**Background**

Cleaning crews and households spray water, cleaners and disinfectants from small bottles that they refill many times. They need a refillable trigger spray bottle that one hand can hold, aim and pump. The liquids are used cold and the bottle is rinsed by hand. The user must see how much is left.

**Goals**

- Takes a 500 ml fill, with room left to put the head on without spilling.
- Throws at least 0.7 ml in a full stroke.
- Reaches 4 bar with no more than 35 N from two fingers, centred 25 mm from the trigger's lower end, measured along it.
- Holds 6 bar, which a hard pull can reach, also with the nozzle shut.
- Can be set by hand to off, mist or jet within 1.5 turns. The nozzle must not come off when turned too far.
- Doesn't leak when it falls over with the nozzle off.
- The head can face any way on the bottle when it is tightened.

**Constraints**

- The bottle's neck follows finish 28/400: thread 27.1 to 27.6 mm over the crest, 24.7 to 25.3 mm at the root, pitch 4.23 mm. The head's closure must fit other bottles with that neck.
- A hand closes the head with up to 1.5 N m.
- It drops into the 80 mm ring of a cleaning cart and stands on a shelf with 300 mm of clear height.
- It weighs no more than 50 g empty.
- 2,000,000 are made a year.
- The maker moulds and blows plastics. Its moulds have no unscrewing cores, and their slides draw only square to one another. Its blown ware has the same wall thickness throughout.

# The design

## What the hand asks of the pump

A full stroke must throw 0.7 ml, and 35 N at the fingers must make 4 bar. I put the trigger's pivot 63 mm from its lower end, so the fingers pull at 63 - 25 = 38 mm. The piston pushes back about 23 mm from the pivot.

| Bore | At 0.7 ml and this lever | Verdict |
|---|---|---|
| 8 mm | 13.9 mm stroke, 35° swing; the trigger's end moves 38 mm | Too far for the fingers |
| 10 mm | 8.9 mm stroke | Taken, with a 10 mm stroke in 25° |
| 12 mm | 6.2 mm stroke, but 34 N at 4 bar | Only 1 N left for seal friction |

The sweep is 78.5 mm² x 10 mm = 0.78 ml. The return spring gives 0.83 N/mm: 5.7 N at rest and 14 N at full stroke. At 4 bar the fingers need (31.4 + 14) x 22.9 / 38 = 27 N before friction. At 6 bar the piston pushes back with 47 + 14 = 61 N, and the fingers pull 37 N.

## Slanted bores from square slides

The cylinder slopes 30° down toward the trigger. A level one with the same lever would lie 14 mm above the head's foot, where the inlet valve stands. Raising the pivot instead would put it above the nozzle's line. The barrel to the nozzle rises 13°. Column, cylinder and barrel therefore can't all be drawn by square slides.

| Way | Why it wins or loses |
|---|---|
| Drill the bores afterwards | Two cuts on 2,000,000 heads, and a machined sealing bore |
| Press liners into a finished body | 6 bar hangs on press fits |
| Mould the body over two liners | Taken: seamless bores, no pressed joint between cylinder and barrel |

Three sharp rings, 0.4 mm high, on each liner melt into the body, seal and lock. The cylinder's 1.25 mm wall bears 0.6 x 5 / 1.25 = 2.4 MPa at 6 bar.

## A thin bottle with a solid neck

The bottle's skin is about 37,200 mm². At 0.3 mm in PET that is 15.4 g; a 0.4 mm wall would add 5.1 g and bring the whole product to 54 g, 4 g too much. The neck needs 1.65 mm under its thread, and an even wall of that thickness would make the bottle 85 g. So the neck is moulded apart and spin welded 3 mm deep into the bottle's mouth.

## Closing at 1.5 N m without an unscrewing core

The collar is separate from the body, so the head can face any way until it is tight. With a friction of 0.2, 1.5 N m gives 1500 / (0.67 + 3.1 + 2.4) = 243 N, taken as 250 N.

Thread segments formed through slots would cut the lip that carries this load. Instead, the collar has one unbroken, rounded turn, about 0.8 mm deep, which strips off its core while warm. It engages the neck by 0.65 mm a side. The lip is 2 mm thick and joined to the wall all round: 3.3 N/mm x 0.73 mm / (2² / 6) = 3.6 MPa.

## Valves and vent

A 3 mm ball in a 60° seat serves as inlet and as outlet valve. The outlet's spring presses with 0.16 N on a 5.3 mm² seat, so it opens at about 0.3 bar.

Air must replace the liquid. A 0.8 mm vent in the cylinder leads through the column into the bottle. At rest it lies between the piston's two seals, so a fallen bottle stays closed. After about 4 mm of stroke the outer seal passes it and air enters.

## Off, mist and jet in one cap

The spinner is a rod with a flat nose, fixed in the barrel.

- **Off:** the cap presses its 0.6 mm orifice on the nose.
- **Mist:** backed off 90°, the nose still fills the back of a small cup. All the liquid must enter by two tangential slots, with 1.3 times the orifice's area.
- **Jet:** after 390° the nose has left the cup and liquid passes by the slots.

An O-ring, squeezed 21%, seals all the way. A bead in the cap meets two lugs at jet and stops it there. The cap's lighter load allows a thread in three segments, formed through slots outside the seal.

## Pieces, materials and processes

| Piece | Material | Process and what it asks |
|---|---|---|
| Bottle | PET | Blown in a sleeve; shallow steps, pushed-up base |
| Neck | Copolyester | Moulded; halves form the thread, a slide the seamless rim |
| Collar | PP | Moulded along its axis, stripped |
| Body | PP | Moulded over the warmed liners; slides for column and cheeks |
| Cylinder, barrel | PP | Moulded; one slide each for a seamless bore |
| Inlet insert | PP | Moulded along its axis; ramped bead strips |
| Trigger | PP | Moulded; hollowed from behind |
| Pivot pin | Acetal | Moulded; turns in the cheeks |
| Piston | HDPE | Moulded; seams on flats |
| Piston seals (2) | TPE | Moulded; no seam across the lip |
| Spinner | PP | Moulded along its axis; no seam on the nose |
| Nozzle cap | PP | Moulded; three blades form the thread |
| Gasket | PE foam | Die cut, 1.5 mm, squeezed 0.45 mm |
| Dip tube | LDPE | Extruded; foot cut at 45° so that it can't seal on the floor |
| Springs (2) | Stainless 304 | Coiled, closed ends |

Bought: two 3 mm balls in stainless 316 and a 6 x 1.2 mm EPDM O-ring.

## From weld to leak test

1. Weld the neck into the bottle. Mould the body over cylinder and barrel.
2. Drop in the outlet ball and its spring, fit the O-ring, press in the spinner and screw on the cap past the barrel's lugs.
3. Insert return spring and piston with its seals, then the trigger and its pin.
4. Put the inlet ball and the collar on the insert, and snap the insert on the column.
5. Fit gasket and dip tube, test for leaks and dose, and screw the head on the bottle.

## Check against the brief

| Target | Verdict |
|---|---|
| 500 ml fill | Met: about 516 ml to the brim; the dip tube takes 3 ml of the room at most |
| 0.7 ml a stroke | Met by sweep, 0.78 ml; delivered dose to be tested |
| 35 N at 4 bar | 27 N before friction, which leaves 8 N for it; to be tested |
| Holds 6 bar, also shut | To be tested |
| Three settings in 1.5 turns, cap stays on | Turns met: 1.08; the stop's hold against a strong hand, by 0.3 mm on a 45° flank, to be worked out and tested |
| No leak when fallen over | To be tested |
| Head faces any way | Met |
| 28/400 neck | Met: 27.5 and 25 mm, pitch 4.23 mm |
| Fits other 28/400 bottles | Thread fits, with 0.45 mm a side on the smallest neck; hold to be tested, and the insert's 19.8 mm ring checked against the smallest bore |
| Closes at 1.5 N m | Met in the collar: lip 3.6 MPa, thread 250 / (π x 26.9 x 0.65) = 4.6 MPa, while PP yields near 30 MPa; weld to be tested |
| Level visible | Met: clear bottle |
| Cleaners and disinfectants, many refills | Not shown: bleach pits 304 springs, strong alkali attacks PET; the buyer must name liquids and refills for soak and wear tests |
| 80 mm ring, 300 mm shelf | Met: 69.1 and 262 mm |
| 50 g empty | Met at nominal walls only, to be weighed; 0.02 mm more bottle wall adds 1 g, so its tolerance must be set: 49 g from the pieces' volumes and densities (bottle 15.4, neck 5.7, PP pieces 23.3, the rest 4.7). The solid neck, its lap and the collar's thick wall leave the bottle only a 0.3 mm wall; grip and weld are to be tested at that wall |

Weak spots, open until mended or agreed by the buyer:

- A trigger forced forward against its stop may make the body yield from about 23 N (estimate, to be tested); it must be made stronger there.
- The piston's mould seam crosses its seal grooves and may weep a little at 6 bar, back into the bottle. The toolmaker must keep the seam flush there, and a test at 6 bar must show that the seals close it.
- The spinner's nose has only 0.02 mm of play in the cup. More would let liquid past the slots and narrow the mist, so the toolmaker must set this fit.
- The neck's spigot is size on size with the mouth; the weld needs a leak test.
- The insert's bead is ramped to strip, so it holds by 0.5 mm of interference and not by a square ledge. At 6 bar 0.6 x 58 = 35 N pushes it off the column; its hold against that must be worked out.
- Upright, at least 20 ml stays round the raised floor, below the tube's foot.
- Empty, the bottle is top-heavy and tips at about 8° (estimate).
- PET rules out hot filling and dishwashers.

design.py (build123d, millimetres) builds the pieces and their assembly, and ends with product, the parts list, where each made piece names the folder of its shop programs. Its other words: bodies: what moves as one, the first standing still; joins: how the copies of a body hold; joints: a tree, each at 0 in the pose drawn; holds_by: the pair that keeps a setting, or hand, or load; stops: copies that meet at the end of a range; followers: pushed along until they touch; springs: their two ends; order: each copy with the way it comes from, and how far; show: about six seconds of the product at work; comes_out: pulls right out; yearly: how many are made in a year; spec: the ratings, loads, sizes and flows of such a product; lead: screwed in along its way.

FILE: design.py
"""500 ml trigger spray bottle: a blown bottle and a moulded pump head with a twist nozzle."""
from math import cos, radians, sin, tan

from build123d import *


# Bottle; the shop blows only even walls, so the preform's solid neck is moulded apart and spin welded in
BOTTLE_R, BOTTLE_H, HEEL_R = 34.25, 196.5, 3
BOTTLE_WALL, PUSH_UP, STAND_R = 0.3, 5, 27
SHOULDER_Z, SHOULDER_BLEND, BAND_Z, BAND = 112, 14, 13, 0.3  # a band stands out round the heel
GRIP_LOW, GRIP_HIGH, GRIP_TOP = (24.3, 125.5), (20.2, 164), (19.7, 177.5)  # radius, height
GRIP_RIBS, GRIP_PITCH, GRIP_STEP = 11, 3.3, (0.36, -0.5)  # steps that draw along the axis, as the push-up does
RING_R, RING_T, RING_Z = 15.5, 2, 182.5  # support ring
SEAM_Z, LAP, LAP_WALL = 174, 3, 1.1  # the weld
NECK_T, NECK_E, NECK_I, NECK_PITCH = 27.5, 25, 21.7, 4.23  # bottle finish 28/400: crest, root, bore, six threads an inch
NECK_START = 8.7  # the thread's lower end, below the rim

# Collar, gasket, inlet insert and dip tube; heights in the head count from the body's foot
COLLAR_H, COLLAR_BAND, COLLAR_TOP_R, COLLAR_FOOT_R, COLLAR_BAND_R = 17, 2.5, 15.5, 16.2, 16.7
COLLAR_RIBS, COLLAR_RIB_R, COLLAR_RIB_H = 12, 0.45, (9.5, 7.3)  # long and short in turn
COLLAR_T, COLLAR_LIP, PLAY = 27.9, 2, 0.25  # closure 28/400: the thread's root; its skirt ends 9.35 below the rim
COLLAR_E, COLLAR_CREST_BLEND = 26.2, 0.3  # a rounded thread, shallower than the standard's (crest 25.5), so that it strips off its core
GASKET_T, GASKET_SQUEEZE, GASKET_HOLE_R, GASKET_SEAT_R = 1.5, 0.45, 9.5, 9.9
FLANGE_R, FLANGE_T, RIM_H, AIR_HOLE_X, AIR_HOLE_D = 12.6, 1.3, 3.3, 6.5, 1.5
SKIRT_R, ROOM_R, SNAP_Z, SNAP, SNAP_RAMP = 10.9, 9.7, -3.2, 0.35, 0.6
SOCKET_R, SOCKET_Z, RISER_TOP, STEM_TOP = 4.3, 15.5, 33, 21.3
TIGHT, TIGHT_WIDE, BITE = 0.1, 0.14, 0.1  # press fits: interference a side under and over 10 mm across, and what a barb or ring adds
SEAT_L = 3  # a seat's length without draft
TUBE_D, TUBE_GAP, TUBE_CUT = 4.5, 2.5, 45
TUBE_WALL, TUBE_TOP = 0.75, 16.5
RIM_Z = -PLAY - COLLAR_LIP
DECK_Z = RIM_Z - RIM_H
FLANGE_Z = DECK_Z - FLANGE_T
HEAD_Z = BOTTLE_H + GASKET_T - GASKET_SQUEEZE - FLANGE_Z
COLLAR_Z = HEAD_Z - PLAY - COLLAR_H
TUBE_L = HEAD_Z + TUBE_TOP - (PUSH_UP + BOTTLE_WALL + TUBE_GAP + TUBE_D / 2)

# Body; PUMP and BARREL are side planes whose x runs along the cylinder and the barrel
PUMP = Plane.XZ.shift_origin((0, 0, 33)).rotated((0, 30, 0))
BARREL = Plane.XZ.shift_origin((41.3, 0, 47.6)).rotated((0, -13, 0))
DRAFT, CORE_DRAFT = 1.5, 0.7
FOOT_R, FOOT_T, COLUMN_R, DOME_Z, DOME_TOP = 14, 2.2, 11.6, 14, (5, 30)
BULGE_R, BULGE_REAR, MOUTH, DISC_R, DISC_T = 7.5, -7.7, 22.4, 7.3, 1.5
CROWN_R, CROWN_REAR, LEDGE, HUB_R, HUB_AT = 4.7, -45, -3.6, 5.6, -3.6
CHEEK_UPPER = [(-45.5, 1.6), (-9, 1.6), (-4.2, LEDGE), (0, LEDGE), (0, -14.4)]  # along and above the barrel
CHEEK_LOWER = [(8, 13.2), (-1, 26)]
STRAP, STRAP_T = [(-26.3, 21.2), (-10.6, 34.8), (6.8, 44)], 2.2
TAIL, TAIL_TIP, TAIL_T = [(-40.5, 22.6), (-25, 21.6), (-8.5, 13.2)], -39.5, 1.8
WEB, WINDOW_R = [(29.6, 45), (0, 36), (-6.5, 26), (-8.8, 32.6), (-13, 32.8), (-3, 39.6), STRAP[-1], (18, 48.2)], 4
CHEEK_Y, STRAP_Y, WEB_Y, TAIL_Y = 6.8, 3.5, 1.4, 5  # half widths
POCKET_Y, POCKET_WALL, ROOF, ROOF_BEND, ROOM_TOP = 5.2, -37, -0.2, -24, (7.3, 24.3)

# The shop's slides draw only square to each other, so the slanted bores are two liners that the body is moulded over
CYLINDER_R, BORE_R, LEAD_R, LEAD_L, END_WALL = 6.25, 5, 5.8, 1.8, -0.4
SPRING_FLOOR, SPRING_ROOM_R, PAD_TOP, PAD = -5, 2.8, 7, (4.8, 7)
PORT_D, VENT_AT, VENT_D, RELIEF, DISH_R = 1.4, 13.1, 0.8, 0.12, 2.5
PORT_AT = END_WALL + PORT_D / 2 + 0.05
BARREL_R, SHEATH_R, SPIGOT_R, SPIGOT_END, KEY = 3.2, 4.2, 2.1, -40.2, (8, 1.2)
FUSE_RIB, CYLINDER_RIBS, BARREL_RIBS = 0.4, (6.5, 9.5, 17), (-28, -20, -12)  # sharp rings that melt into the body, seal and lock

# Ball valves in 60 degree seats
BALL_D, PORT_R, INLET_CAGE_R, OUTLET_CAGE_R, BALL_LIFT, GUIDE_L = 3, 1, 2.2, 1.9, 1.2, 2
INLET_BALL, OUTLET_BALL = 19.3, -27
SEAT_LOW, INLET_HIGH, OUTLET_HIGH = (r / tan(radians(30)) - BALL_D for r in (PORT_R, INLET_CAGE_R, OUTLET_CAGE_R))  # from the ball's centre
VALVE_SPRING = dict(wire=0.25, outer=3, active_coils=8, free_length=8.8, fitted_length=8)
VALVE_SPRING_AT = OUTLET_BALL + 0.83

# Nozzle, along the barrel from the disc's face
CAP_AT, CAP_L, CAP_REAR_R, CAP_FRONT_R, CAP_RIBS = 0.7, 15.8, 7.5, 6.5, 12
CAP_FLOOR, CAP_STEP, CAP_BORE_R, CAP_CREST_R = 14.2, 8.4, 5.55, 4.7
CUP_H, SLOT_W, ORIFICE_D, ORIFICE_L, NOSE_R = 1.1, 0.5, 0.6, 0.75, 1.5  # the slots spin the liquid through 1.3 times the orifice's area
TIP_PITCH, TIP_START, TIP_ROOT_R, TIP_CREST_R = 1.5, 4.35, 4.55, 5.4
TIP_STEP, TIP_L, PLUG_R, PLUG_L, PLUG_HEAD = 8.3, 12.3, 2.25, 4, 0.8  # the step stays clear of the shut cap
ORING_D, ORING_CORD, GROOVE_W, SEAL_R, LAND_R = 6, 1.2, 1.6, 3.95, 3.8  # O-ring 6 x 1.2, squeezed 21%
TIP_GATE, GATE_FLAT = 2.4, 0.5  # the barrel's gate, and the flats that keep the spinner's gate off the cap's seal bore
SHUT, JET = -90, 300  # degrees of the cap from mist
STOP_BEAD, STOP_L, STOP_R, STOP_W = 0.4, 1, 5.85, 5  # the cap's bead, and the barrel's two lugs that it meets at jet
ORING_AT = TIP_L - GROOVE_W / 2
STOP_AT = CAP_AT + JET / 360 * TIP_PITCH + STOP_L - (CAP_BORE_R + STOP_BEAD - STOP_R)

# Threads; a span is a length of ridge in turns from +x, and each cap's flanks bear on its mate's
NECK_THREAD = dict(root=NECK_E / 2, crest=NECK_T / 2, width=1, flank=30, pitch=NECK_PITCH, start=BOTTLE_H - NECK_START, spans=[(0, 0.5), (0.5, 1), (1, 1.5)])
TIP_THREAD = dict(root=TIP_ROOT_R, crest=TIP_CREST_R, width=0.45, flank=15, pitch=TIP_PITCH, start=TIP_START, spans=[(k / 2, k / 2 + 0.5) for k in range(5)])
COLLAR_SPANS = NECK_THREAD["spans"][1:]  # one unbroken turn
# The shop has no unscrewing core, so the nozzle cap's full-depth thread is in segments, each moulded through a slot in its end
CAP_SPANS = [(0.76 + k / 3, 1.01 + k / 3) for k in range(3)]

# Trigger and piston; pivot and bead lie along and above the cylinder's axis, the heel's foot only along it
PIVOT, PIN_D, PIN_L = (32.5, 22.6), 3, 14.8
BEAD, BEAD_R, SWING = (39, 0.4), 1.5, 25
TRIGGER_FACE = [(46.2, 26.4), (51.7, 6.6), (66.5, -20.8)]
TRIGGER_BACK = [(62.5, -20.7), (48.7, -7.6), (38.2, 7.8)]
TRIGGER_HEAD = [((33, 10.7), 1.2), ((33.4, 17), 5), ((36.5, 42.4), 3.2), ((49.2, 33.3), 2.5), ((48.7, 29.2), 2.5)]  # corner, radius
TRIGGER_Y, TRIGGER_WALL, CHANNEL_Y, CHANNEL_TOP = 5.2, 1.6, 3.05, 33
HEEL_FOOT, HEEL_T, HEEL_CLEAR = (20.5, 22.5), 3.4, 0.7
HEEL_ROOT = [(27, 24), (46, 23), (45.5, 26.5), (47.7, 31), (46.2, 33.5), (37.5, 39)]
STROKE = (BEAD[0] - PIVOT[0]) * (1 - cos(radians(SWING))) + (PIVOT[1] - BEAD[1]) * sin(radians(SWING))
PISTON_R, NOSE_Y, NOTCH_DEPTH, SEAM_FLAT, AIR_FLAT = 4.9, 3.1, 2, 0.15, 0.7
PISTON_AT = END_WALL + STROKE  # the piston bottoms at full stroke
NOTCH_FLOOR = BEAD[0] - BEAD_R - PISTON_AT
PISTON_L = NOTCH_FLOOR + NOTCH_DEPTH
SEAL_HEELS, SEAL_L, SEAL_SEAT_R, SPRING_SEAT = (4.6, 10), 3.4, 3.75, 21  # along the piston: pressure seal, vent seal
LIP, LIP_T, LIP_LAND, SEAL_STRETCH = 0.25, 0.85, 0.8, 0.2  # the lip is drawn free, and the bore bends it in; its land bridges the vent
RETURN_SPRING = dict(wire=0.7, outer=5.3, active_coils=26, free_length=42.5, fitted_length=PISTON_AT + SPRING_SEAT - SPRING_FLOOR)


def on(plane, along, above=0):
    """A point of a side plane, in the head."""
    return plane.from_local_coords((along, above))


def side(plane, along, above=0):
    """The same point as x and z, for a sketch."""
    point = on(plane, along, above)
    return point.X, point.Z


def axial(plane, along):
    """The place of a round piece whose z runs along a side plane's x."""
    return Plane(on(plane, along), x_dir=plane.y_dir, z_dir=plane.x_dir).location


def round_off(sketch, corners):
    """Fillets the open sketch at each (corner, radius)."""
    for corner, radius in corners:
        fillet(sketch.vertices().sort_by_distance(corner)[0], radius)


def slab(outline, half, edge=0):
    """A side outline, drafted to both sides of the parting plane, with rounded edges."""
    with BuildPart() as plate:
        extrude(outline.sketch_local, amount=half)
        draft(plate.faces().sort_by(Axis.Z)[1:-1], Plane.XY, DRAFT)
        if edge:
            fillet(plate.faces().sort_by(Axis.Z)[-1].edges(), edge)
        mirror(about=Plane.XY)
    return Plane.XZ * plate.part


def ridges(thread, blend=0):
    """The lengths of a right-hand thread's ridge, with its root sunk into the wall; blend rounds its crest."""
    crest, half, pitch = thread["crest"], thread["width"] / 2, thread["pitch"]
    root = thread["root"] + (0.2 if thread["root"] > crest else -0.2)
    foot, lengths = half + abs(root - crest) * tan(radians(thread["flank"])), []
    for first, last in thread["spans"]:
        with BuildPart() as ridge:
            with BuildSketch(Plane.XZ) as section:
                Polygon((root, -foot), (crest, -half), (crest, half), (root, foot), align=None)
                if blend:
                    round_off(section, [((crest, -half), blend), ((crest, half), blend)])
            sweep(path=Helix(pitch, pitch * (last - first), root), is_frenet=True)
        lengths.append(Pos(Z=thread["start"] + first * pitch) * Rot(Z=360 * first) * ridge.part)
    return lengths


def slots(thread, height):
    """The drafted slots from the segments of a cap's thread out through its end."""
    crest, root = thread["crest"], thread["root"]
    with BuildPart() as cut:
        for first, last in thread["spans"]:
            with BuildSketch(Plane.XY.offset(thread["start"] + (first + last) / 2 * thread["pitch"])):
                with BuildLine(mode=Mode.PRIVATE):
                    arc = CenterArc((0, 0), (crest + root) / 2, 360 * first, 360 * (last - first))
                SlotArc(arc, root - crest + 0.04)
            extrude(amount=height, taper=-CORE_DRAFT)
    return cut.part


def mate(thread, root, crest, spans, origin):
    """The thread of a cap whose open end lies at origin."""
    rest = thread["width"] + (thread["crest"] - crest) * tan(radians(thread["flank"])) + 0.01
    return {**thread, "root": root, "crest": crest, "spans": spans, "start": thread["start"] - rest - origin}


COLLAR_THREAD = mate(NECK_THREAD, COLLAR_T / 2, COLLAR_E / 2, COLLAR_SPANS, COLLAR_Z)
CAP_THREAD = mate(TIP_THREAD, CAP_BORE_R, CAP_CREST_R, CAP_SPANS, CAP_AT)


def bottle_form(inset=0):
    """The bottle's outside, or its inside, with the mouth running on past the seam."""
    step, mouth = Vector(GRIP_STEP), GRIP_TOP[0]
    ribs = [Vector(GRIP_HIGH) + Vector(step.X, -GRIP_PITCH) * k + step * outer for k in range(GRIP_RIBS) for outer in (0, 1)]
    corners = [  # each with its radius
        ((STAND_R / 3, PUSH_UP), 50), ((STAND_R, 0), 8), ((BOTTLE_R + BAND, 0), HEEL_R),
        ((BOTTLE_R + BAND, BAND_Z - 0.6), 1), ((BOTTLE_R, BAND_Z), 1), ((BOTTLE_R, SHOULDER_Z), SHOULDER_BLEND),
        (GRIP_LOW, SHOULDER_BLEND), *[((p.X, p.Y), 0.8) for p in ribs[::-1]], ((mouth, SEAM_Z - LAP - 1), 20),
    ]
    with BuildPart() as form:
        with BuildSketch(Plane.XZ) as outline:
            Polygon((-2, PUSH_UP), *[corner for corner, _ in corners], (mouth, BOTTLE_H), (-2, BOTTLE_H), align=None)
            round_off(outline, corners)
            if inset:
                offset(amount=-inset)
            split(bisect_by=Plane.YZ)
        revolve(axis=Axis.Z)
    return form.part


def make_bottle():
    with BuildPart() as bottle:
        add(bottle_form())
        add(bottle_form(BOTTLE_WALL), mode=Mode.SUBTRACT)
        split(bisect_by=Plane.XY.offset(SEAM_Z), keep=Keep.BOTTOM)
    return bottle.part


def make_neck():
    (edge, top), root, bore = GRIP_TOP, NECK_E / 2, NECK_I / 2
    lap, under = edge - BOTTLE_WALL, RING_Z - RING_T
    corners = [  # shoulder, support ring and sealing land, each with its radius
        (GRIP_TOP, 3.5), ((root, top + 1), 1), ((root, under), 0.5), ((RING_R, under + 0.1), 0.8), ((RING_R, RING_Z - 0.1), 0.8), ((root, RING_Z), 0.5),
        ((root, BOTTLE_H), 0.2), ((bore, BOTTLE_H), 0.2), ((bore + 0.2, top - 0.2), 2), ((lap - LAP_WALL, top - 1.1), 2),
    ]
    with BuildPart() as neck:
        with BuildSketch(Plane.XZ) as wall:  # its spigot lies in the bottle's mouth, up to a step
            Polygon((lap - LAP_WALL + 0.1, SEAM_Z - LAP), (lap - 0.3, SEAM_Z - LAP), (lap, SEAM_Z - LAP + 0.6), (lap, SEAM_Z), (edge, SEAM_Z),
                    *[corner for corner, _ in corners], align=None)
            round_off(wall, corners)
        revolve(axis=Axis.Z)
        add(ridges(NECK_THREAD))
    return neck.part


def make_collar():
    lip, hole, bore, guide = COLLAR_H - COLLAR_LIP, SKIRT_R + SNAP + 0.15, COLLAR_T / 2, FLANGE_R + 0.15
    rim = BOTTLE_H - COLLAR_Z
    with BuildPart() as collar:
        with BuildSketch(Plane.XZ) as wall:  # above the bottle's rim the bore steps in, to centre the insert and carry the lip all round
            Polygon((bore + 0.4, 0), (COLLAR_BAND_R, 0), (COLLAR_BAND_R - 0.1, COLLAR_BAND), (COLLAR_FOOT_R, COLLAR_BAND), (COLLAR_TOP_R, COLLAR_H),
                    (hole, COLLAR_H), (hole + 0.05, lip), (guide, lip), (guide + 0.1, rim + 2), (bore - 0.12, rim), (bore, 0.4), align=None)
            round_off(wall, [((COLLAR_TOP_R, COLLAR_H), 2)])
        revolve(axis=Axis.Z)
        for k, height in enumerate(COLLAR_RIB_H):  # grip ribs
            with BuildPart(mode=Mode.PRIVATE) as rib:
                with Locations(Pos(COLLAR_FOOT_R - 0.1, 0, COLLAR_BAND - 0.5) * Rot(Y=-2.5)):
                    Cylinder(COLLAR_RIB_R, height - COLLAR_BAND + 0.5, align=(Align.CENTER, Align.CENTER, Align.MIN))
                fillet(rib.edges().sort_by(Axis.Z)[-1], 0.3)
            with PolarLocations(0, COLLAR_RIBS, start_angle=k * 180 / COLLAR_RIBS):
                add(rib.part)
        add(ridges(COLLAR_THREAD, COLLAR_CREST_BLEND))
    return collar.part


def make_gasket():
    with BuildPart() as gasket:
        with BuildSketch():
            Circle(FLANGE_R)
            Circle(GASKET_HOLE_R, mode=Mode.SUBTRACT)
        extrude(amount=GASKET_T)
    return gasket.part


def ball_guides(height):  # three ribs that keep a ball over its seat
    with BuildPart() as ribs:
        with BuildSketch(Plane.XY.offset(height)):
            with PolarLocations(BALL_D / 2 + 0.15, 3, start_angle=60):
                Rectangle(1, 0.8, align=(Align.MIN, Align.CENTER))
        extrude(amount=GUIDE_L)
    return ribs.part


def make_insert():
    grip, stem, bead = TUBE_D / 2 - TIGHT, SOCKET_R + TIGHT, SKIRT_R - TIGHT_WIDE
    with BuildPart() as insert:
        with BuildSketch(Plane.XZ):  # flange, and the rim whose ramped bead snaps over the body's barb and seals on its skirt
            Polygon((0, FLANGE_Z), (FLANGE_R - 0.05, FLANGE_Z), (FLANGE_R, RIM_Z), (SKIRT_R + SNAP - 0.1, RIM_Z), (bead + 0.02, RIM_Z - 0.5), (bead, SNAP_Z),
                    (SKIRT_R + SNAP + 0.03, SNAP_Z - SNAP_RAMP), (SKIRT_R + SNAP, DECK_Z), (0, DECK_Z), align=None)
        revolve(axis=Axis.Z)
        with BuildSketch(Plane.XZ):  # ring that carries the gasket and leads into the neck
            with Locations((GASKET_SEAT_R, FLANGE_Z)):
                Rectangle(1, GASKET_T + 1, align=Align.MAX)
        revolve(axis=Axis.Z)
        with BuildSketch(Plane.XZ):  # stem, which seals in the body's socket
            Polygon((0, DECK_Z), (stem + 0.3, DECK_Z), (stem, SOCKET_Z), (stem, SOCKET_Z + SEAT_L), (stem - 0.3, STEM_TOP), (0, STEM_TOP), align=None)
        revolve(axis=Axis.Z)
        with BuildSketch(Plane.XZ):  # socket with a ring that bites the 4.5 mm dip tube, port and ball seat
            Polygon((0, FLANGE_Z), (grip + 0.35, FLANGE_Z), (grip, TUBE_TOP - SEAT_L), (grip - BITE, TUBE_TOP - 2), (grip, TUBE_TOP - 1.7),
                    (grip, TUBE_TOP), (PORT_R + 0.1, TUBE_TOP),
                    (PORT_R, INLET_BALL + SEAT_LOW), (INLET_CAGE_R, INLET_BALL + INLET_HIGH), (INLET_CAGE_R + 0.1, STEM_TOP), (0, STEM_TOP), align=None)
        revolve(axis=Axis.Z, mode=Mode.SUBTRACT)
        add(ball_guides(INLET_BALL))
        with BuildSketch(Plane.XY.offset(FLANGE_Z)):  # air hole
            with Locations((AIR_HOLE_X, 0)):
                Circle(AIR_HOLE_D / 2)
        extrude(amount=FLANGE_T, mode=Mode.SUBTRACT)
    return insert.part


def make_tube():
    with BuildPart() as tube:
        with BuildSketch():
            Circle(TUBE_D / 2)
            Circle(TUBE_D / 2 - TUBE_WALL, mode=Mode.SUBTRACT)
        extrude(amount=-TUBE_L - TUBE_D)
        split(bisect_by=Plane.XY.offset(-TUBE_L).rotated((0, -TUBE_CUT, 0)))  # the slanted foot can't seal on the floor
    return tube.part


def rod(plane, radius, start, end):
    """A round bar along a side plane's x."""
    return Solid.make_cylinder(radius, end - start, Plane(axial(plane, start)))


def cheek_pocket():  # the room between the cheeks; it draws along +x, under the barrel's tip
    front, bend = 75, side(BARREL, ROOF_BEND, ROOF)
    with BuildPart() as pocket:
        with BuildSketch(Plane.XZ):
            Polygon(side(PUMP, MOUTH, -10), (front, DOME_Z - 4), (front, bend[1] + 0.7), bend, side(BARREL, POCKET_WALL, ROOF),
                    side(BARREL, POCKET_WALL, -6), side(PUMP, MOUTH), align=None)
        extrude(amount=CHEEK_Y, both=True)
        with BuildSketch(Plane.YZ):
            Rectangle(2 * POCKET_Y, 130)
        extrude(amount=front, taper=-CORE_DRAFT, mode=Mode.INTERSECT)
        add([rod(PUMP, BULGE_R, BULGE_REAR, MOUTH), rod(BARREL, SHEATH_R, CROWN_REAR, 0)], mode=Mode.SUBTRACT)  # a skin stays round each liner
        with BuildSketch(Plane(axial(PUMP, MOUTH))):  # way in for the piston's seals
            Circle(LEAD_R + 0.1)
        extrude(amount=front, dir=(1, 0, 0))
    return pocket.part


def column_room():  # ring-shaped air room, and the riser with the socket for the insert's stem
    stop = INLET_BALL + BALL_D / 2 + BALL_LIFT
    with BuildPart() as room:
        with BuildSketch(Plane.XZ):
            with BuildLine():
                wall = Polyline(ROOM_TOP, (SOCKET_R + 1.6, ROOM_TOP[1]), (SOCKET_R + 1.4, SOCKET_Z), (SOCKET_R, SOCKET_Z),
                                (SOCKET_R, SOCKET_Z + SEAT_L), (SOCKET_R - 0.15, RISER_TOP), (0, RISER_TOP),
                                (0, DECK_Z), (ROOM_R + 0.2, DECK_Z), (ROOM_R, DOME_Z))
                TangentArc(wall @ 1, wall @ 0, tangent=wall % 1)
            make_face()
        revolve(axis=Axis.Z)
        with BuildSketch(Plane.XY.offset(stop)):  # bar across the riser that stops the inlet ball
            Rectangle(1, 2 * SOCKET_R)
        extrude(amount=RISER_TOP, taper=-CORE_DRAFT, mode=Mode.SUBTRACT)
        add(rod(PUMP, BULGE_R, BULGE_REAR, MOUTH), mode=Mode.SUBTRACT)
        for along, d in ((PORT_AT, PORT_D), (VENT_AT, VENT_D)):  # pins that shut on the cylinder round its inlet port and its vent
            with BuildSketch(Plane(on(PUMP, along, -CYLINDER_R)).offset(1.1)):
                Circle(d / 2 + 0.5)
            extrude(amount=-6, taper=-CORE_DRAFT)
    return room.part


def fuse_ribs(radius, places):
    with BuildPart() as ribs:
        with BuildSketch(Plane.XZ):
            with Locations([(radius, along) for along in places]):
                Polygon((-0.1, -FUSE_RIB), (FUSE_RIB, 0), (-0.1, FUSE_RIB), align=None)
        revolve(axis=Axis.Z)
    return ribs.part

def cylinder_form():  # the cylinder's outside, with the pad that the barrel's foot lies on
    rear = SPRING_FLOOR - 1.2
    with BuildPart() as form:
        with BuildSketch(Plane.XZ):
            Polygon((0, rear), (SPRING_ROOM_R + 0.5, rear), (CYLINDER_R, END_WALL - 1.4), (CYLINDER_R, MOUTH), (0, MOUTH), align=None)
        revolve(axis=Axis.Z)
        with BuildSketch(Plane.YZ.offset(PAD_TOP)):
            with Locations((0, PORT_AT + 0.5)):
                RectangleRounded(*PAD, 1.5)
        extrude(amount=-PAD_TOP, taper=-DRAFT)
        add(fuse_ribs(CYLINDER_R, CYLINDER_RIBS))
    return form.part


def barrel_form():  # the barrel's outside as far as the disc's face
    with BuildPart() as form:
        with BuildSketch(Plane.XZ):
            Polygon((0, SPIGOT_END), (SPIGOT_R, SPIGOT_END), (SPIGOT_R, OUTLET_BALL - 6), (BARREL_R, OUTLET_BALL - 2), (BARREL_R, 0), (0, 0), align=None)
        revolve(axis=Axis.Z)
        add(fuse_ribs(BARREL_R, BARREL_RIBS))
        with BuildSketch():  # two keys that take the nozzle's torque into the disc
            Rectangle(*KEY)
        extrude(amount=-DISC_T)
    return form.part


def make_body():
    with BuildPart() as body:
        with BuildSketch(PUMP):  # bulge round the cylinder, domed at the rear
            with BuildLine():
                wall = Polyline((BULGE_REAR, 2.5), (BULGE_REAR, 0), (2 * MOUTH, 0), (2 * MOUTH, BULGE_R), (END_WALL - 0.8, BULGE_R))
                TangentArc(wall @ 1, wall @ 0, tangent=wall % 1)
            make_face()
        revolve(axis=Axis(PUMP.origin, PUMP.x_dir))
        corners = [side(BARREL, *corner) for corner in CHEEK_UPPER]
        hem = Edge.make_line(Plane.XZ.from_local_coords(CHEEK_LOWER[0]), on(BARREL, *CHEEK_UPPER[-1]))
        split(bisect_by=Plane(hem @ 0, z_dir=(hem % 0).cross(Vector(0, 1, 0))).offset(0.5))
        with BuildSketch(mode=Mode.PRIVATE) as cheek:  # cheeks
            Polygon(*corners, *CHEEK_LOWER, align=None)
            round_off(cheek, [(corners[0], 4), *[(corner, 1) for corner in corners[1:]]])
        add(slab(cheek, CHEEK_Y, 0.5))
        with BuildSketch(Plane.XZ) as column:  # foot and domed column
            with BuildLine():
                wall = Polyline(DOME_TOP, (0, DOME_TOP[1]), (0, 0), (SKIRT_R, 0), (FOOT_R, 0.15), (FOOT_R, FOOT_T - 0.15),
                                (COLUMN_R, FOOT_T + 0.15), (COLUMN_R - 0.2, DOME_Z))
                TangentArc(wall @ 1, wall @ 0, tangent=wall % 1)
            make_face()
            round_off(column, [((FOOT_R, FOOT_T), 1), ((COLUMN_R, FOOT_T), 1)])
        revolve(axis=Axis.Z)
        with BuildSketch(Plane.XZ):  # skirt with the barb that holds the insert
            barb = SNAP_Z - SNAP_RAMP
            Polygon((0, 0), (SKIRT_R, 0), (SKIRT_R, SNAP_Z - 0.2), (SKIRT_R + SNAP, barb), (SKIRT_R + SNAP, barb - 0.6),
                    (SKIRT_R - 0.2, DECK_Z), (0, DECK_Z), align=None)
        revolve(axis=Axis.Z)
        with BuildSketch(mode=Mode.PRIVATE) as tail:  # tail, round at its tip
            with BuildLine():
                ThreePointArc(TAIL)
                offset(amount=TAIL_T, side=Side.RIGHT)
            make_face()
        with BuildSketch():
            with Locations((TAIL_TIP / 2 + TAIL_Y, 0)):
                SlotOverall(2 * TAIL_Y - TAIL_TIP, 2 * TAIL_Y)
        add(slab(tail, TAIL_Y + 1) & extrude(amount=DOME_TOP[1], mode=Mode.PRIVATE))
        with BuildLine(Plane.XZ) as back:  # strap from the tail over the back to the barrel's disc
            rise = ThreePointArc(STRAP)
            TangentArc(STRAP[-1], side(BARREL, -DISC_T / 2, DISC_R - 1.3), tangent=rise % 1)
        with BuildSketch(Plane(back.line @ 0, x_dir=(0, 1, 0), z_dir=back.line % 0)):
            Ellipse(STRAP_Y, STRAP_T / 2)
        sweep()
        with BuildSketch(Plane.XZ) as web:  # web under the strap, rounded at the tail's window
            Polygon(*WEB, side(BARREL, -1, DISC_R - 1.3), side(BARREL, -1), align=None)
            round_off(web, [(WEB[3], WINDOW_R)])
        extrude(amount=WEB_Y, both=True)
        with BuildSketch(BARREL):  # crown over the barrel, and the disc behind the nozzle on its hub
            Polygon((CROWN_REAR, 0), (CROWN_REAR, CROWN_R - 2), (CROWN_REAR + 9, CROWN_R), (HUB_AT - 0.4, CROWN_R), (HUB_AT, HUB_R),
                    (-DISC_T, HUB_R), (0.1 - DISC_T, DISC_R), (-0.1, DISC_R), (0, TIP_ROOT_R), (0, 0), align=None)
        revolve(axis=Axis(BARREL.origin, BARREL.x_dir))
        for room in (cheek_pocket(), column_room(), axial(PUMP, 0) * cylinder_form(), axial(BARREL, 0) * barrel_form()):
            add(room, mode=Mode.SUBTRACT)
        with BuildSketch(PUMP):  # pivot holes
            with Locations(PIVOT):
                Circle(PIN_D / 2 + 0.18)
        extrude(amount=CHEEK_Y, both=True, mode=Mode.SUBTRACT)
    return body.part


def cylinder_bore():  # spring's seat, piston's stop and the lead-in for the lips
    with BuildPart() as bore:
        with BuildSketch(Plane.XZ):
            Polygon((0, SPRING_FLOOR), (SPRING_ROOM_R, SPRING_FLOOR), (SPRING_ROOM_R + 0.1, END_WALL), (BORE_R, END_WALL),
                    (BORE_R, MOUTH - LEAD_L), (LEAD_R, MOUTH), (0, MOUTH), align=None)
        revolve(axis=Axis.Z)
        with Locations((DISH_R - BORE_R - RELIEF, 0, VENT_AT)):  # a shallow dish, so that the lips never touch the vent's edge
            Sphere(DISH_R)
    return bore.part


def make_cylinder():
    with BuildPart() as cylinder:
        add(cylinder_form())
        add(cylinder_bore(), mode=Mode.SUBTRACT)
        with BuildSketch(Plane.YZ):  # inlet port below and outlet port above
            with Locations((0, PORT_AT)):
                Circle(PORT_D / 2)
        extrude(amount=PAD_TOP, both=True, mode=Mode.SUBTRACT)
        with BuildSketch(Plane.YZ):  # vent
            with Locations((0, VENT_AT)):
                Circle(VENT_D / 2)
        extrude(amount=-CYLINDER_R, mode=Mode.SUBTRACT)
    return cylinder.part


def barrel_passage():  # port, ball seat, passage and the spinner's seat
    with BuildPart() as passage:
        with BuildSketch(Plane.XZ):
            Polygon((0, SPIGOT_END), (PORT_R - 0.15, SPIGOT_END), (PORT_R, OUTLET_BALL + SEAT_LOW), (OUTLET_CAGE_R, OUTLET_BALL + OUTLET_HIGH),
                    (PLUG_R, TIP_L - PLUG_L), (PLUG_R, TIP_L), (0, TIP_L), align=None)
        revolve(axis=Axis.Z)
    return passage.part


def make_barrel():
    pad = axial(BARREL, 0).inverse() * Plane(on(PUMP, 0, PAD_TOP), z_dir=PUMP.y_dir).location
    with BuildPart() as barrel:
        add(barrel_form())
        split(bisect_by=Plane(pad))  # the slanted foot covers the cylinder's outlet port
        add([split(ridge, Plane.XY.offset(TIP_STEP), Keep.BOTTOM, Mode.PRIVATE) for ridge in ridges(TIP_THREAD)])  # the thread runs out at the step
        with BuildSketch(Plane.XZ):  # tip, with the O-ring's seat
            Polygon((0, 0), (TIP_ROOT_R, 0), (TIP_ROOT_R, TIP_STEP), (LAND_R, TIP_STEP + 0.05), (LAND_R, TIP_L - GROOVE_W),
                    (ORING_D / 2, TIP_L - GROOVE_W), (ORING_D / 2, TIP_L), (0, TIP_L), align=None)
        revolve(axis=Axis.Z)
        with BuildSketch(Plane.XZ):  # two lugs, ramped in front and square behind, that the cap's bead snaps over
            Polygon((0, STOP_AT), (STOP_R, STOP_AT), (STOP_R, STOP_AT + 0.2), (TIP_CREST_R, STOP_AT + STOP_L), (0, STOP_AT + STOP_L), align=None)
        ring = revolve(axis=Axis.Z, mode=Mode.PRIVATE)
        add(ring & Box(STOP_W, 3 * STOP_R, TIP_L, mode=Mode.PRIVATE))
        add(barrel_passage(), mode=Mode.SUBTRACT)
        add(ball_guides(OUTLET_BALL))
    return barrel.part


def trigger_hollow():  # the channel in the back of the trigger, which draws along -x
    face = [(x - TRIGGER_WALL, z - 0.3) for x, z in TRIGGER_FACE[:2]]
    tip, (nose, _) = (TRIGGER_BACK[0][0], TRIGGER_BACK[0][1] + 2.5), TRIGGER_HEAD[-1]
    with BuildPart() as hollow:
        with BuildSketch(Plane.XZ):
            with BuildLine():
                ThreePointArc(*face, tip)
                Polyline(tip, (0, tip[1] - 8), (0, CHANNEL_TOP + 1), (nose[0] - 2.8, CHANNEL_TOP), (nose[0] - TRIGGER_WALL, CHANNEL_TOP - 2), face[0])
            make_face()
        extrude(amount=TRIGGER_Y, both=True)
        with BuildSketch(Plane.YZ.offset(TRIGGER_FACE[-1][0])):
            Rectangle(2 * CHANNEL_Y, 80)
        extrude(amount=-TRIGGER_FACE[-1][0], taper=-CORE_DRAFT, mode=Mode.INTERSECT)
    return hollow.part


def make_trigger():
    pivot, (x, z) = on(PUMP, *PIVOT), side(PUMP, *BEAD)
    pulled = Plane(Pos(pivot) * Rot(Y=-SWING) * Pos(-pivot) * BARREL.location)  # the barrel, as the pulled trigger finds it
    with BuildPart() as trigger:
        with BuildSketch(mode=Mode.PRIVATE) as outline:
            with BuildLine():
                ThreePointArc(TRIGGER_FACE)
                Line(TRIGGER_FACE[-1], TRIGGER_BACK[0])
                ThreePointArc(TRIGGER_BACK)
                Polyline(TRIGGER_BACK[-1], *[corner for corner, _ in TRIGGER_HEAD], TRIGGER_FACE[0])
            make_face()
            round_off(outline, [*TRIGGER_HEAD, (TRIGGER_FACE[0], 2), (TRIGGER_FACE[-1], 0.9), (TRIGGER_BACK[0], 2), (TRIGGER_BACK[-1], 3)])
        add(slab(outline, TRIGGER_Y, 0.7))
        add(trigger_hollow(), mode=Mode.SUBTRACT)
        with BuildSketch(Plane.XZ):  # bead that pushes the piston, on a rib across the channel
            with BuildLine():
                bead = CenterArc((x, z), BEAD_R, 91, 178)
                Polyline(bead @ 1, (x + 15.2, z - BEAD_R - 0.2), (x + 14.1, z + BEAD_R + 0.2), bead @ 0)
            make_face()
        extrude(amount=TRIGGER_Y - 0.3, both=True)
        with BuildSketch(Plane.XZ):  # heel: lies on the bulge over the cylinder at rest, and clears the barrel at full stroke
            Polygon(*[side(PUMP, along, BULGE_R) for along in HEEL_FOOT], *HEEL_ROOT, side(pulled, -17, -SHEATH_R - HEEL_CLEAR), align=None)
        heel = extrude(amount=TRIGGER_Y, both=True, mode=Mode.PRIVATE)
        with BuildSketch(Plane.YZ.offset(TRIGGER_FACE[-1][0])):
            Rectangle(HEEL_T, 80)
        add(heel & extrude(amount=-TRIGGER_FACE[-1][0], taper=CORE_DRAFT, mode=Mode.PRIVATE))
        with BuildSketch(PUMP):  # seat of the pin
            with Locations(PIVOT):
                Circle(PIN_D / 2)
        extrude(amount=TRIGGER_Y, both=True, mode=Mode.SUBTRACT)
    return trigger.part


def make_pin():
    shank = PIN_D / 2 + 0.04
    with BuildPart() as pin:
        Cylinder(shank, PIN_L)
        fillet(pin.edges().filter_by(GeomType.CIRCLE), 0.5)
        with Locations((0, 0, -TRIGGER_Y / 2), (0, 0, TRIGGER_Y / 2)):  # rings that bite in the trigger's hub
            Torus(shank + BITE - 0.7, 0.7)
    return pin.part


def make_piston():
    floor, room = NOTCH_FLOOR, SPRING_ROOM_R
    with BuildPart() as piston:
        with BuildSketch(Plane.XZ):  # hollow stem with the spring's seat and a groove for each seal
            Polygon((room + 0.2, 0), (PISTON_R - 0.3, 0), (PISTON_R, 0.5), (PISTON_R, PISTON_L - 0.3), (0, PISTON_L), (0, floor - 2), (room - 1, floor - 2),
                    (room - 0.9, SPRING_SEAT), (room, SPRING_SEAT), align=None)
            for heel in SEAL_HEELS:
                tip = heel - SEAL_L - 0.2
                Polygon((SEAL_SEAT_R, tip), (BORE_R, tip - 0.1), (BORE_R, heel + 0.1), (SEAL_SEAT_R, heel), align=None, mode=Mode.SUBTRACT)
        revolve(axis=Axis.Z)
        with BuildSketch(Plane.XZ):  # notch for the trigger's bead
            Polygon((-1.3, floor), (1.3, floor), (4.3, floor + 3), (-4.3, floor + 3), align=None)
        extrude(amount=BORE_R, both=True, taper=-CORE_DRAFT, mode=Mode.SUBTRACT)
        with BuildSketch(Plane.YZ):  # flats that pass between the trigger's walls
            Polygon((NOSE_Y - 0.15, PISTON_L), (NOSE_Y, floor - 1.5), (BORE_R, floor - 5.5), (BORE_R, PISTON_L), align=None)
            mirror(about=Plane.YZ)
        extrude(amount=BORE_R, both=True, mode=Mode.SUBTRACT)
        for start, depth in ((0, SEAM_FLAT), (SEAL_HEELS[1] + 1, AIR_FLAT)):  # flats that keep the seams off the bore and let air to the vent
            with BuildSketch(Plane.XY.offset(start)):
                with PolarLocations(PISTON_R - depth, 2):
                    Rectangle(1, 2 * BORE_R, align=(Align.MIN, Align.CENTER))
            extrude(amount=PISTON_L, mode=Mode.SUBTRACT)
    return piston.part


def make_seal():  # a heel stretched into the piston's groove, and a lip with a bevelled nose that pressure spreads
    hole, lip, heel, root = SEAL_SEAT_R - SEAL_STRETCH, BORE_R + LIP, BORE_R - LIP, -1.2
    with BuildPart() as seal:
        with BuildSketch(Plane.XZ):
            Polygon((hole, 0), (hole, root), (heel - LIP_T + 0.1, root), (lip - LIP_T, -SEAL_L), (BORE_R, -SEAL_L), (lip, 0.4 - SEAL_L),
                    (lip, 0.4 + LIP_LAND - SEAL_L), (heel, root), (heel - 0.1, 0), align=None)
        revolve(axis=Axis.Z)
    return seal.part


def make_spinner():
    tail, shoulder = OUTLET_BALL + BALL_D / 2 + BALL_LIFT, VALVE_SPRING_AT + VALVE_SPRING["fitted_length"]
    seat = CAP_AT + CAP_FLOOR + SHUT / 360 * TIP_PITCH  # the flat nose shuts slots and orifice here
    stem, plug, rear, front = NOSE_R + 0.3, PLUG_R + TIGHT, TIP_L - PLUG_L, TIP_L + PLUG_HEAD
    with BuildPart() as spinner:
        with BuildSketch(Plane.XZ):  # pointed tail that finds the spring and stops the ball, stem, plug, head that keeps the O-ring on, and nose
            Polygon((0, tail), (0.5, tail), (1, tail + 1.2), (1.1, shoulder), (NOSE_R, shoulder), (stem, rear), (plug - 0.3, rear), (plug, rear + 1),
                    (plug, TIP_L), (LAND_R - 0.05, TIP_L), (LAND_R, front), (NOSE_R, front), (NOSE_R, seat), (0, seat), align=None)
        revolve(axis=Axis.Z)
        with BuildSketch(Plane.XY.offset(rear)):  # four grooves past the plug and its head, and four flats on the head, one of which takes the gate
            with PolarLocations(stem + 0.02, 4, start_angle=45):
                Rectangle(LAND_R, 1.2, align=(Align.MIN, Align.CENTER))
            with PolarLocations(LAND_R - GATE_FLAT, 4):
                Rectangle(1, 2 * LAND_R, align=(Align.MIN, Align.CENTER))
        extrude(amount=front - rear, mode=Mode.SUBTRACT)
    return spinner.part


def make_cap():
    cup, orifice, rim = NOSE_R + 0.01, ORIFICE_D / 2, CAP_FLOOR - CUP_H  # the nose closes the cup's back, so all the liquid takes the slots
    bore, relief = CAP_BORE_R, CAP_BORE_R + STOP_BEAD
    with BuildPart() as cap:
        with BuildSketch(Plane.XZ) as wall:  # dished face, orifice, swirl cup, seal bore, thread bore and stop bead
            Polygon((relief, 0), (CAP_REAR_R, 0), (CAP_FRONT_R, CAP_L), (3, CAP_L), (orifice, CAP_FLOOR + ORIFICE_L), (orifice, CAP_FLOOR + 0.3),
                    (orifice + 0.3, CAP_FLOOR), (cup, CAP_FLOOR), (cup, rim + 0.25), (cup + 0.25, rim), (cup + 0.9, rim), (cup + 1, CAP_FLOOR),
                    (SEAL_R - 0.03, CAP_FLOOR), (SEAL_R + 0.02, CAP_STEP + 0.5), (SEAL_R + 0.35, CAP_STEP), (bore - 0.06, CAP_STEP), (bore, 3.6),
                    (relief - 0.02, 3), (relief, STOP_L), (bore, STOP_L - STOP_BEAD), (bore, 0.5), align=None)
            round_off(wall, [((CAP_FRONT_R, CAP_L), 1.8), ((SEAL_R, CAP_FLOOR), 0.4)])
        revolve(axis=Axis.Z)
        with BuildSketch(Plane.XY.offset(CAP_FLOOR)):  # tangential slots
            with PolarLocations(cup - SLOT_W / 2 - 0.02, 2):
                Rectangle(SLOT_W, 2.6, align=(Align.CENTER, Align.MIN))
        extrude(amount=-CUP_H, mode=Mode.SUBTRACT)
        with BuildPart(mode=Mode.PRIVATE) as rib:  # grip ribs, which fade toward the front
            for height, radius, size in ((0, CAP_REAR_R, (0.7, 1.3)), (CAP_L - 2, CAP_FRONT_R - 0.3, (0.55, 1.1))):
                with BuildSketch(Plane.XY.offset(height)):
                    with Locations((radius, 0)):
                        Ellipse(*size)
            loft()
        with PolarLocations(0, CAP_RIBS):
            add(rib.part)
        add(slots(CAP_THREAD, CAP_L), mode=Mode.SUBTRACT)
        add(ridges(CAP_THREAD))
    return cap.part


def make_spring(size):
    with BuildPart() as spring:
        with BuildSketch():
            Circle(size["outer"] / 2)
            Circle(size["outer"] / 2 - size["wire"], mode=Mode.SUBTRACT)
        extrude(amount=size["fitted_length"])
    return spring.part


def make_ball():
    with BuildPart() as ball:
        Sphere(BALL_D / 2)
    return ball.part


def make_oring():
    with BuildPart() as ring:
        Torus((ORING_D + ORING_CORD) / 2, ORING_CORD / 2)
    return ring.part


HEAD = Pos(Z=HEAD_Z)

if __name__ == "__main__":
    ball, seal = make_ball(), make_seal()
    assembly = Compound(children=[
        Location() * make_bottle(),  # Bottle-1
        Location() * make_neck(),  # Neck-1
        Pos(Z=COLLAR_Z) * make_collar(),  # Collar-1
        HEAD * make_body(),  # Body-1
        HEAD * axial(PUMP, 0) * make_cylinder(),  # Cylinder-1
        HEAD * axial(BARREL, 0) * make_barrel(),  # Barrel-1
        HEAD * make_insert(),  # Inlet insert-1
        HEAD * Pos(Z=FLANGE_Z - GASKET_T) * make_gasket(),  # Gasket-1
        HEAD * Pos(Z=TUBE_TOP) * make_tube(),  # Dip tube-1
        HEAD * make_trigger(),  # Trigger-1
        HEAD * Pos(on(PUMP, *PIVOT)) * Rot(X=90) * make_pin(),  # Pivot pin-1
        HEAD * axial(PUMP, PISTON_AT) * make_piston(),  # Piston-1
        *[HEAD * axial(PUMP, PISTON_AT + heel) * seal for heel in SEAL_HEELS],  # Piston seal
        HEAD * axial(PUMP, SPRING_FLOOR) * make_spring(RETURN_SPRING),  # Return spring-1
        HEAD * Pos(Z=INLET_BALL) * ball,  # Valve ball-1
        HEAD * axial(BARREL, OUTLET_BALL) * ball,  # Valve ball-2
        HEAD * axial(BARREL, VALVE_SPRING_AT) * make_spring(VALVE_SPRING),  # Valve spring-1
        HEAD * axial(BARREL, 0) * make_spinner(),  # Spinner-1
        HEAD * axial(BARREL, ORING_AT) * make_oring(),  # O-ring-1
        HEAD * axial(BARREL, CAP_AT) * make_cap(),  # Nozzle cap-1
    ])


def at(plane, along, above=0):
    """A point of a side plane, in the product."""
    return on(plane, along, above) + Vector(0, 0, HEAD_Z)


UP, BLUE, WHITE = [0, 0, 1], "#0f2bb8 plastic", "#e8eff7 plastic"
product = {
    "name": "Trigger spray bottle, 500 ml",
    "yearly": 2000000,

    "pieces": {
        "Bottle": {"folder": "bottle", "material": "PET", "finish": "clear"},
        "Neck": {"folder": "neck", "material": "copolyester", "finish": "clear"},  # the shop's moulding grade for PET
        "Collar": {"folder": "collar", "material": "PP", "finish": BLUE},
        "Body": {"folder": "body", "material": "PP", "finish": WHITE},
        "Cylinder": {"folder": "cylinder", "material": "PP", "finish": WHITE},
        "Barrel": {"folder": "barrel", "material": "PP", "finish": WHITE},
        "Inlet insert": {"folder": "inlet_insert", "material": "PP", "finish": WHITE},
        "Gasket": {"folder": "gasket", "material": "foam", "finish": "white foam"},  # closed-cell PE foam
        "Dip tube": {"folder": "dip_tube", "material": "LDPE", "finish": "#d5d8e2 plastic"},
        "Trigger": {"folder": "trigger", "material": "PP", "finish": BLUE},
        "Pivot pin": {"folder": "pivot_pin", "material": "acetal (POM)", "finish": BLUE},
        "Piston": {"folder": "piston", "material": "HDPE", "finish": WHITE},
        "Piston seal": {"folder": "piston_seal", "material": "TPE", "finish": "black rubber"},  # a 70 Shore A grade, greased with silicone
        "Return spring": {"folder": "return_spring", "material": "stainless steel 304", "finish": "stainless steel"},  # both springs: hard-drawn spring wire
        "Valve spring": {"folder": "valve_spring", "material": "stainless steel 304", "finish": "stainless steel"},
        "Spinner": {"folder": "spinner", "material": "PP", "finish": WHITE},
        "Nozzle cap": {"folder": "nozzle_cap", "material": "PP", "finish": BLUE},
        "Valve ball": {"bought": f"stainless steel ball {BALL_D} mm, grade 100", "material": "stainless steel 316", "finish": "stainless steel"},
        "O-ring": {"bought": f"ORING {ORING_D}x{ORING_CORD}", "material": "rubber EPDM"},
    },
    "bodies": {
        "bottle": ["Bottle-1", "Neck-1"],
        "collar": ["Collar-1"],
        "head": ["Body-1", "Cylinder-1", "Barrel-1", "Inlet insert-1", "Gasket-1", "Dip tube-1", "Spinner-1", "O-ring-1", "Return spring-1", "Valve spring-1"],
        "trigger": ["Trigger-1", "Pivot pin-1"],
        "piston": ["Piston-1", "Piston seal-1", "Piston seal-2"],
        "nozzle": ["Nozzle cap-1"],
        "inlet ball": ["Valve ball-1"],
        "outlet ball": ["Valve ball-2"],
    },
    "joins": [
        ["Inlet insert-1", "Body-1", "press"], ["Inlet insert-1", "Body-1", "snap"],  # the tight fit seals, the barb holds
        ["Body-1", "Cylinder-1", "overmould"], ["Body-1", "Barrel-1", "overmould"], ["Neck-1", "Bottle-1", "weld"],
        ["Spinner-1", "Barrel-1", "press"], ["Nozzle cap-1", "Barrel-1", "snap"],
        ["Dip tube-1", "Inlet insert-1", "press"], ["Pivot pin-1", "Trigger-1", "press"],
        ["Gasket-1", "Inlet insert-1", "press"],  # stretched over its ring
        ["Piston seal-1", "Piston-1", "press"], ["Piston seal-2", "Piston-1", "press"],  # stretched into their grooves
    ],
    "joints": [
        {"name": "collar", "type": "screw", "on": "bottle", "moves": "collar", "at": [0, 0, BOTTLE_H], "axis": UP, "pitch": NECK_PITCH,
         "range": [0, 720], "comes_out": True, "holds_by": ["Gasket-1", "Neck-1"]},
        # The head turns while the collar is slack; once tight, the collar's lip clamps the insert, which is tight in the body, on the gasket
        {"name": "aim", "type": "hinge", "on": "collar", "moves": "head", "at": [0, 0, HEAD_Z], "axis": UP, "holds_by": ["Gasket-1", "Neck-1"]},
        # The trigger's swing ends when the piston bottoms
        {"name": "trigger", "type": "hinge", "on": "head", "moves": "trigger", "at": at(PUMP, *PIVOT), "axis": [0, 1, 0], "range": [0, SWING]},
        {"name": "piston", "type": "slide", "on": "head", "moves": "piston", "at": at(PUMP, PISTON_AT), "axis": -PUMP.x_dir, "range": [0, STROKE]},
        # The O-ring seals and holds the cap from shut to jet, where its bead meets the barrel's lugs
        {"name": "nozzle", "type": "screw", "on": "head", "moves": "nozzle", "at": at(BARREL, 0), "axis": BARREL.x_dir, "pitch": TIP_PITCH,
         "range": [SHUT, JET], "holds_by": ["O-ring-1", "Nozzle cap-1"]},
        {"name": "inlet valve", "type": "slide", "on": "head", "moves": "inlet ball", "at": [0, 0, HEAD_Z + INLET_BALL], "axis": UP,
         "range": [0, BALL_LIFT], "holds_by": "load"},
        {"name": "outlet valve", "type": "slide", "on": "head", "moves": "outlet ball", "at": at(BARREL, OUTLET_BALL), "axis": BARREL.x_dir, "range": [0, BALL_LIFT]},
    ],
    "stops": [
        {"joint": "trigger", "at": 0, "between": ["Trigger-1", "Body-1"]},
        {"joint": "piston", "at": STROKE, "between": ["Piston-1", "Cylinder-1"]},
        {"joint": "nozzle", "at": SHUT, "between": ["Nozzle cap-1", "Spinner-1"]},
        {"joint": "nozzle", "at": JET, "between": ["Nozzle cap-1", "Barrel-1"]},
        {"joint": "inlet valve", "at": 0, "between": ["Valve ball-1", "Inlet insert-1"]},
        {"joint": "inlet valve", "at": BALL_LIFT, "between": ["Valve ball-1", "Body-1"]},
        {"joint": "outlet valve", "at": 0, "between": ["Valve ball-2", "Barrel-1"]},
        {"joint": "outlet valve", "at": BALL_LIFT, "between": ["Valve ball-2", "Spinner-1"]},
    ],
    "followers": [{"joint": "piston", "between": ["Piston-1", "Trigger-1"], "toward": -1}],
    "springs": [
        {"copy": "Return spring-1", "from": ["head", at(PUMP, SPRING_FLOOR)], "to": ["piston", at(PUMP, PISTON_AT + SPRING_SEAT)]},
        {"copy": "Valve spring-1", "from": ["outlet ball", at(BARREL, VALVE_SPRING_AT)],
         "to": ["head", at(BARREL, VALVE_SPRING_AT + VALVE_SPRING["fitted_length"])]},
    ],
    "order": [
        {"put": ["Bottle-1"]},
        {"put": ["Neck-1"], "from": UP, "travel": 10},
        {"group": "sprayer", "steps": [
            {"put": ["Cylinder-1"]},
            {"put": ["Barrel-1"], "from": PUMP.y_dir, "travel": 10},
            {"put": ["Body-1"], "from": [0, -1, 0], "travel": 25},  # moulded over both
            *[{"put": [name], "from": BARREL.x_dir, "travel": 45} for name in ("Valve ball-2", "Valve spring-1", "O-ring-1", "Spinner-1")],
            {"put": ["Nozzle cap-1"], "from": BARREL.x_dir, "travel": 14, "lead": TIP_PITCH, "at": at(BARREL, 0)},
            {"group": "plunger", "steps": [
                {"put": ["Piston-1"]},
                *[{"put": [name], "from": -PUMP.x_dir, "travel": 15} for name in ("Piston seal-2", "Piston seal-1")],
            ]},
            *[{"put": [name], "from": PUMP.x_dir, "travel": 45} for name in ("Return spring-1", "@plunger", "Trigger-1")],
            {"put": ["Pivot pin-1"], "from": [0, -1, 0], "travel": 16},
            {"group": "inlet", "steps": [
                {"put": ["Inlet insert-1"]},
                {"put": ["Valve ball-1"], "from": UP, "travel": 10},
                {"put": ["Collar-1"], "from": UP, "travel": 42},
            ]},
            {"put": ["@inlet"], "from": [0, 0, -1], "travel": 30},
            {"put": ["Gasket-1"], "from": [0, 0, -1], "travel": 20},
            {"put": ["Dip tube-1"], "from": [0, 0, -1], "travel": 40},
        ]},
        {"put": ["@sprayer"], "from": UP, "travel": BOTTLE_H, "lead": NECK_PITCH, "at": [0, 0, BOTTLE_H]},
    ],
    "show": [
        {"move": {"nozzle": JET}, "seconds": 0.8},
        {"move": {"nozzle": 0}, "seconds": 0.8},
        *2 * [{"move": {"trigger": SWING, "outlet valve": BALL_LIFT, "inlet valve": 0}, "seconds": 1},
              {"move": {"trigger": 0, "outlet valve": 0, "inlet valve": BALL_LIFT}, "seconds": 1}],
        {"move": {"inlet valve": 0}, "seconds": 0.4},
    ],
    "spec": {
        "size": [105, 2 * (BOTTLE_R + BAND), 262],
        "grams": 49,
        "work": [{"drive": "trigger", "by": "hand", "out": "piston", "travel": 10, "newtons": 35}],
        "loads": [{"joint": "trigger", "newtons": 35}],
        "flows": [
            {"of": "water", "bar": 4, "in": [0, 0, HEAD_Z + TUBE_TOP - TUBE_L + TUBE_D], "out": at(BARREL, CAP_AT + CAP_FLOOR + ORIFICE_L / 2), "bore": ORIFICE_D,
             "open": {"inlet valve": BALL_LIFT, "outlet valve": BALL_LIFT, "nozzle": JET},
             "shut": {"inlet valve": BALL_LIFT, "outlet valve": BALL_LIFT, "nozzle": SHUT}},
            {"of": "air", "bar": 0, "in": at(PUMP, MOUTH - 0.2, -BORE_R), "out": [AIR_HOLE_X, 0, HEAD_Z + DECK_Z - FLANGE_T / 2],
             "open": {"trigger": SWING}, "shut": {"trigger": 0}},
        ],
    },
}
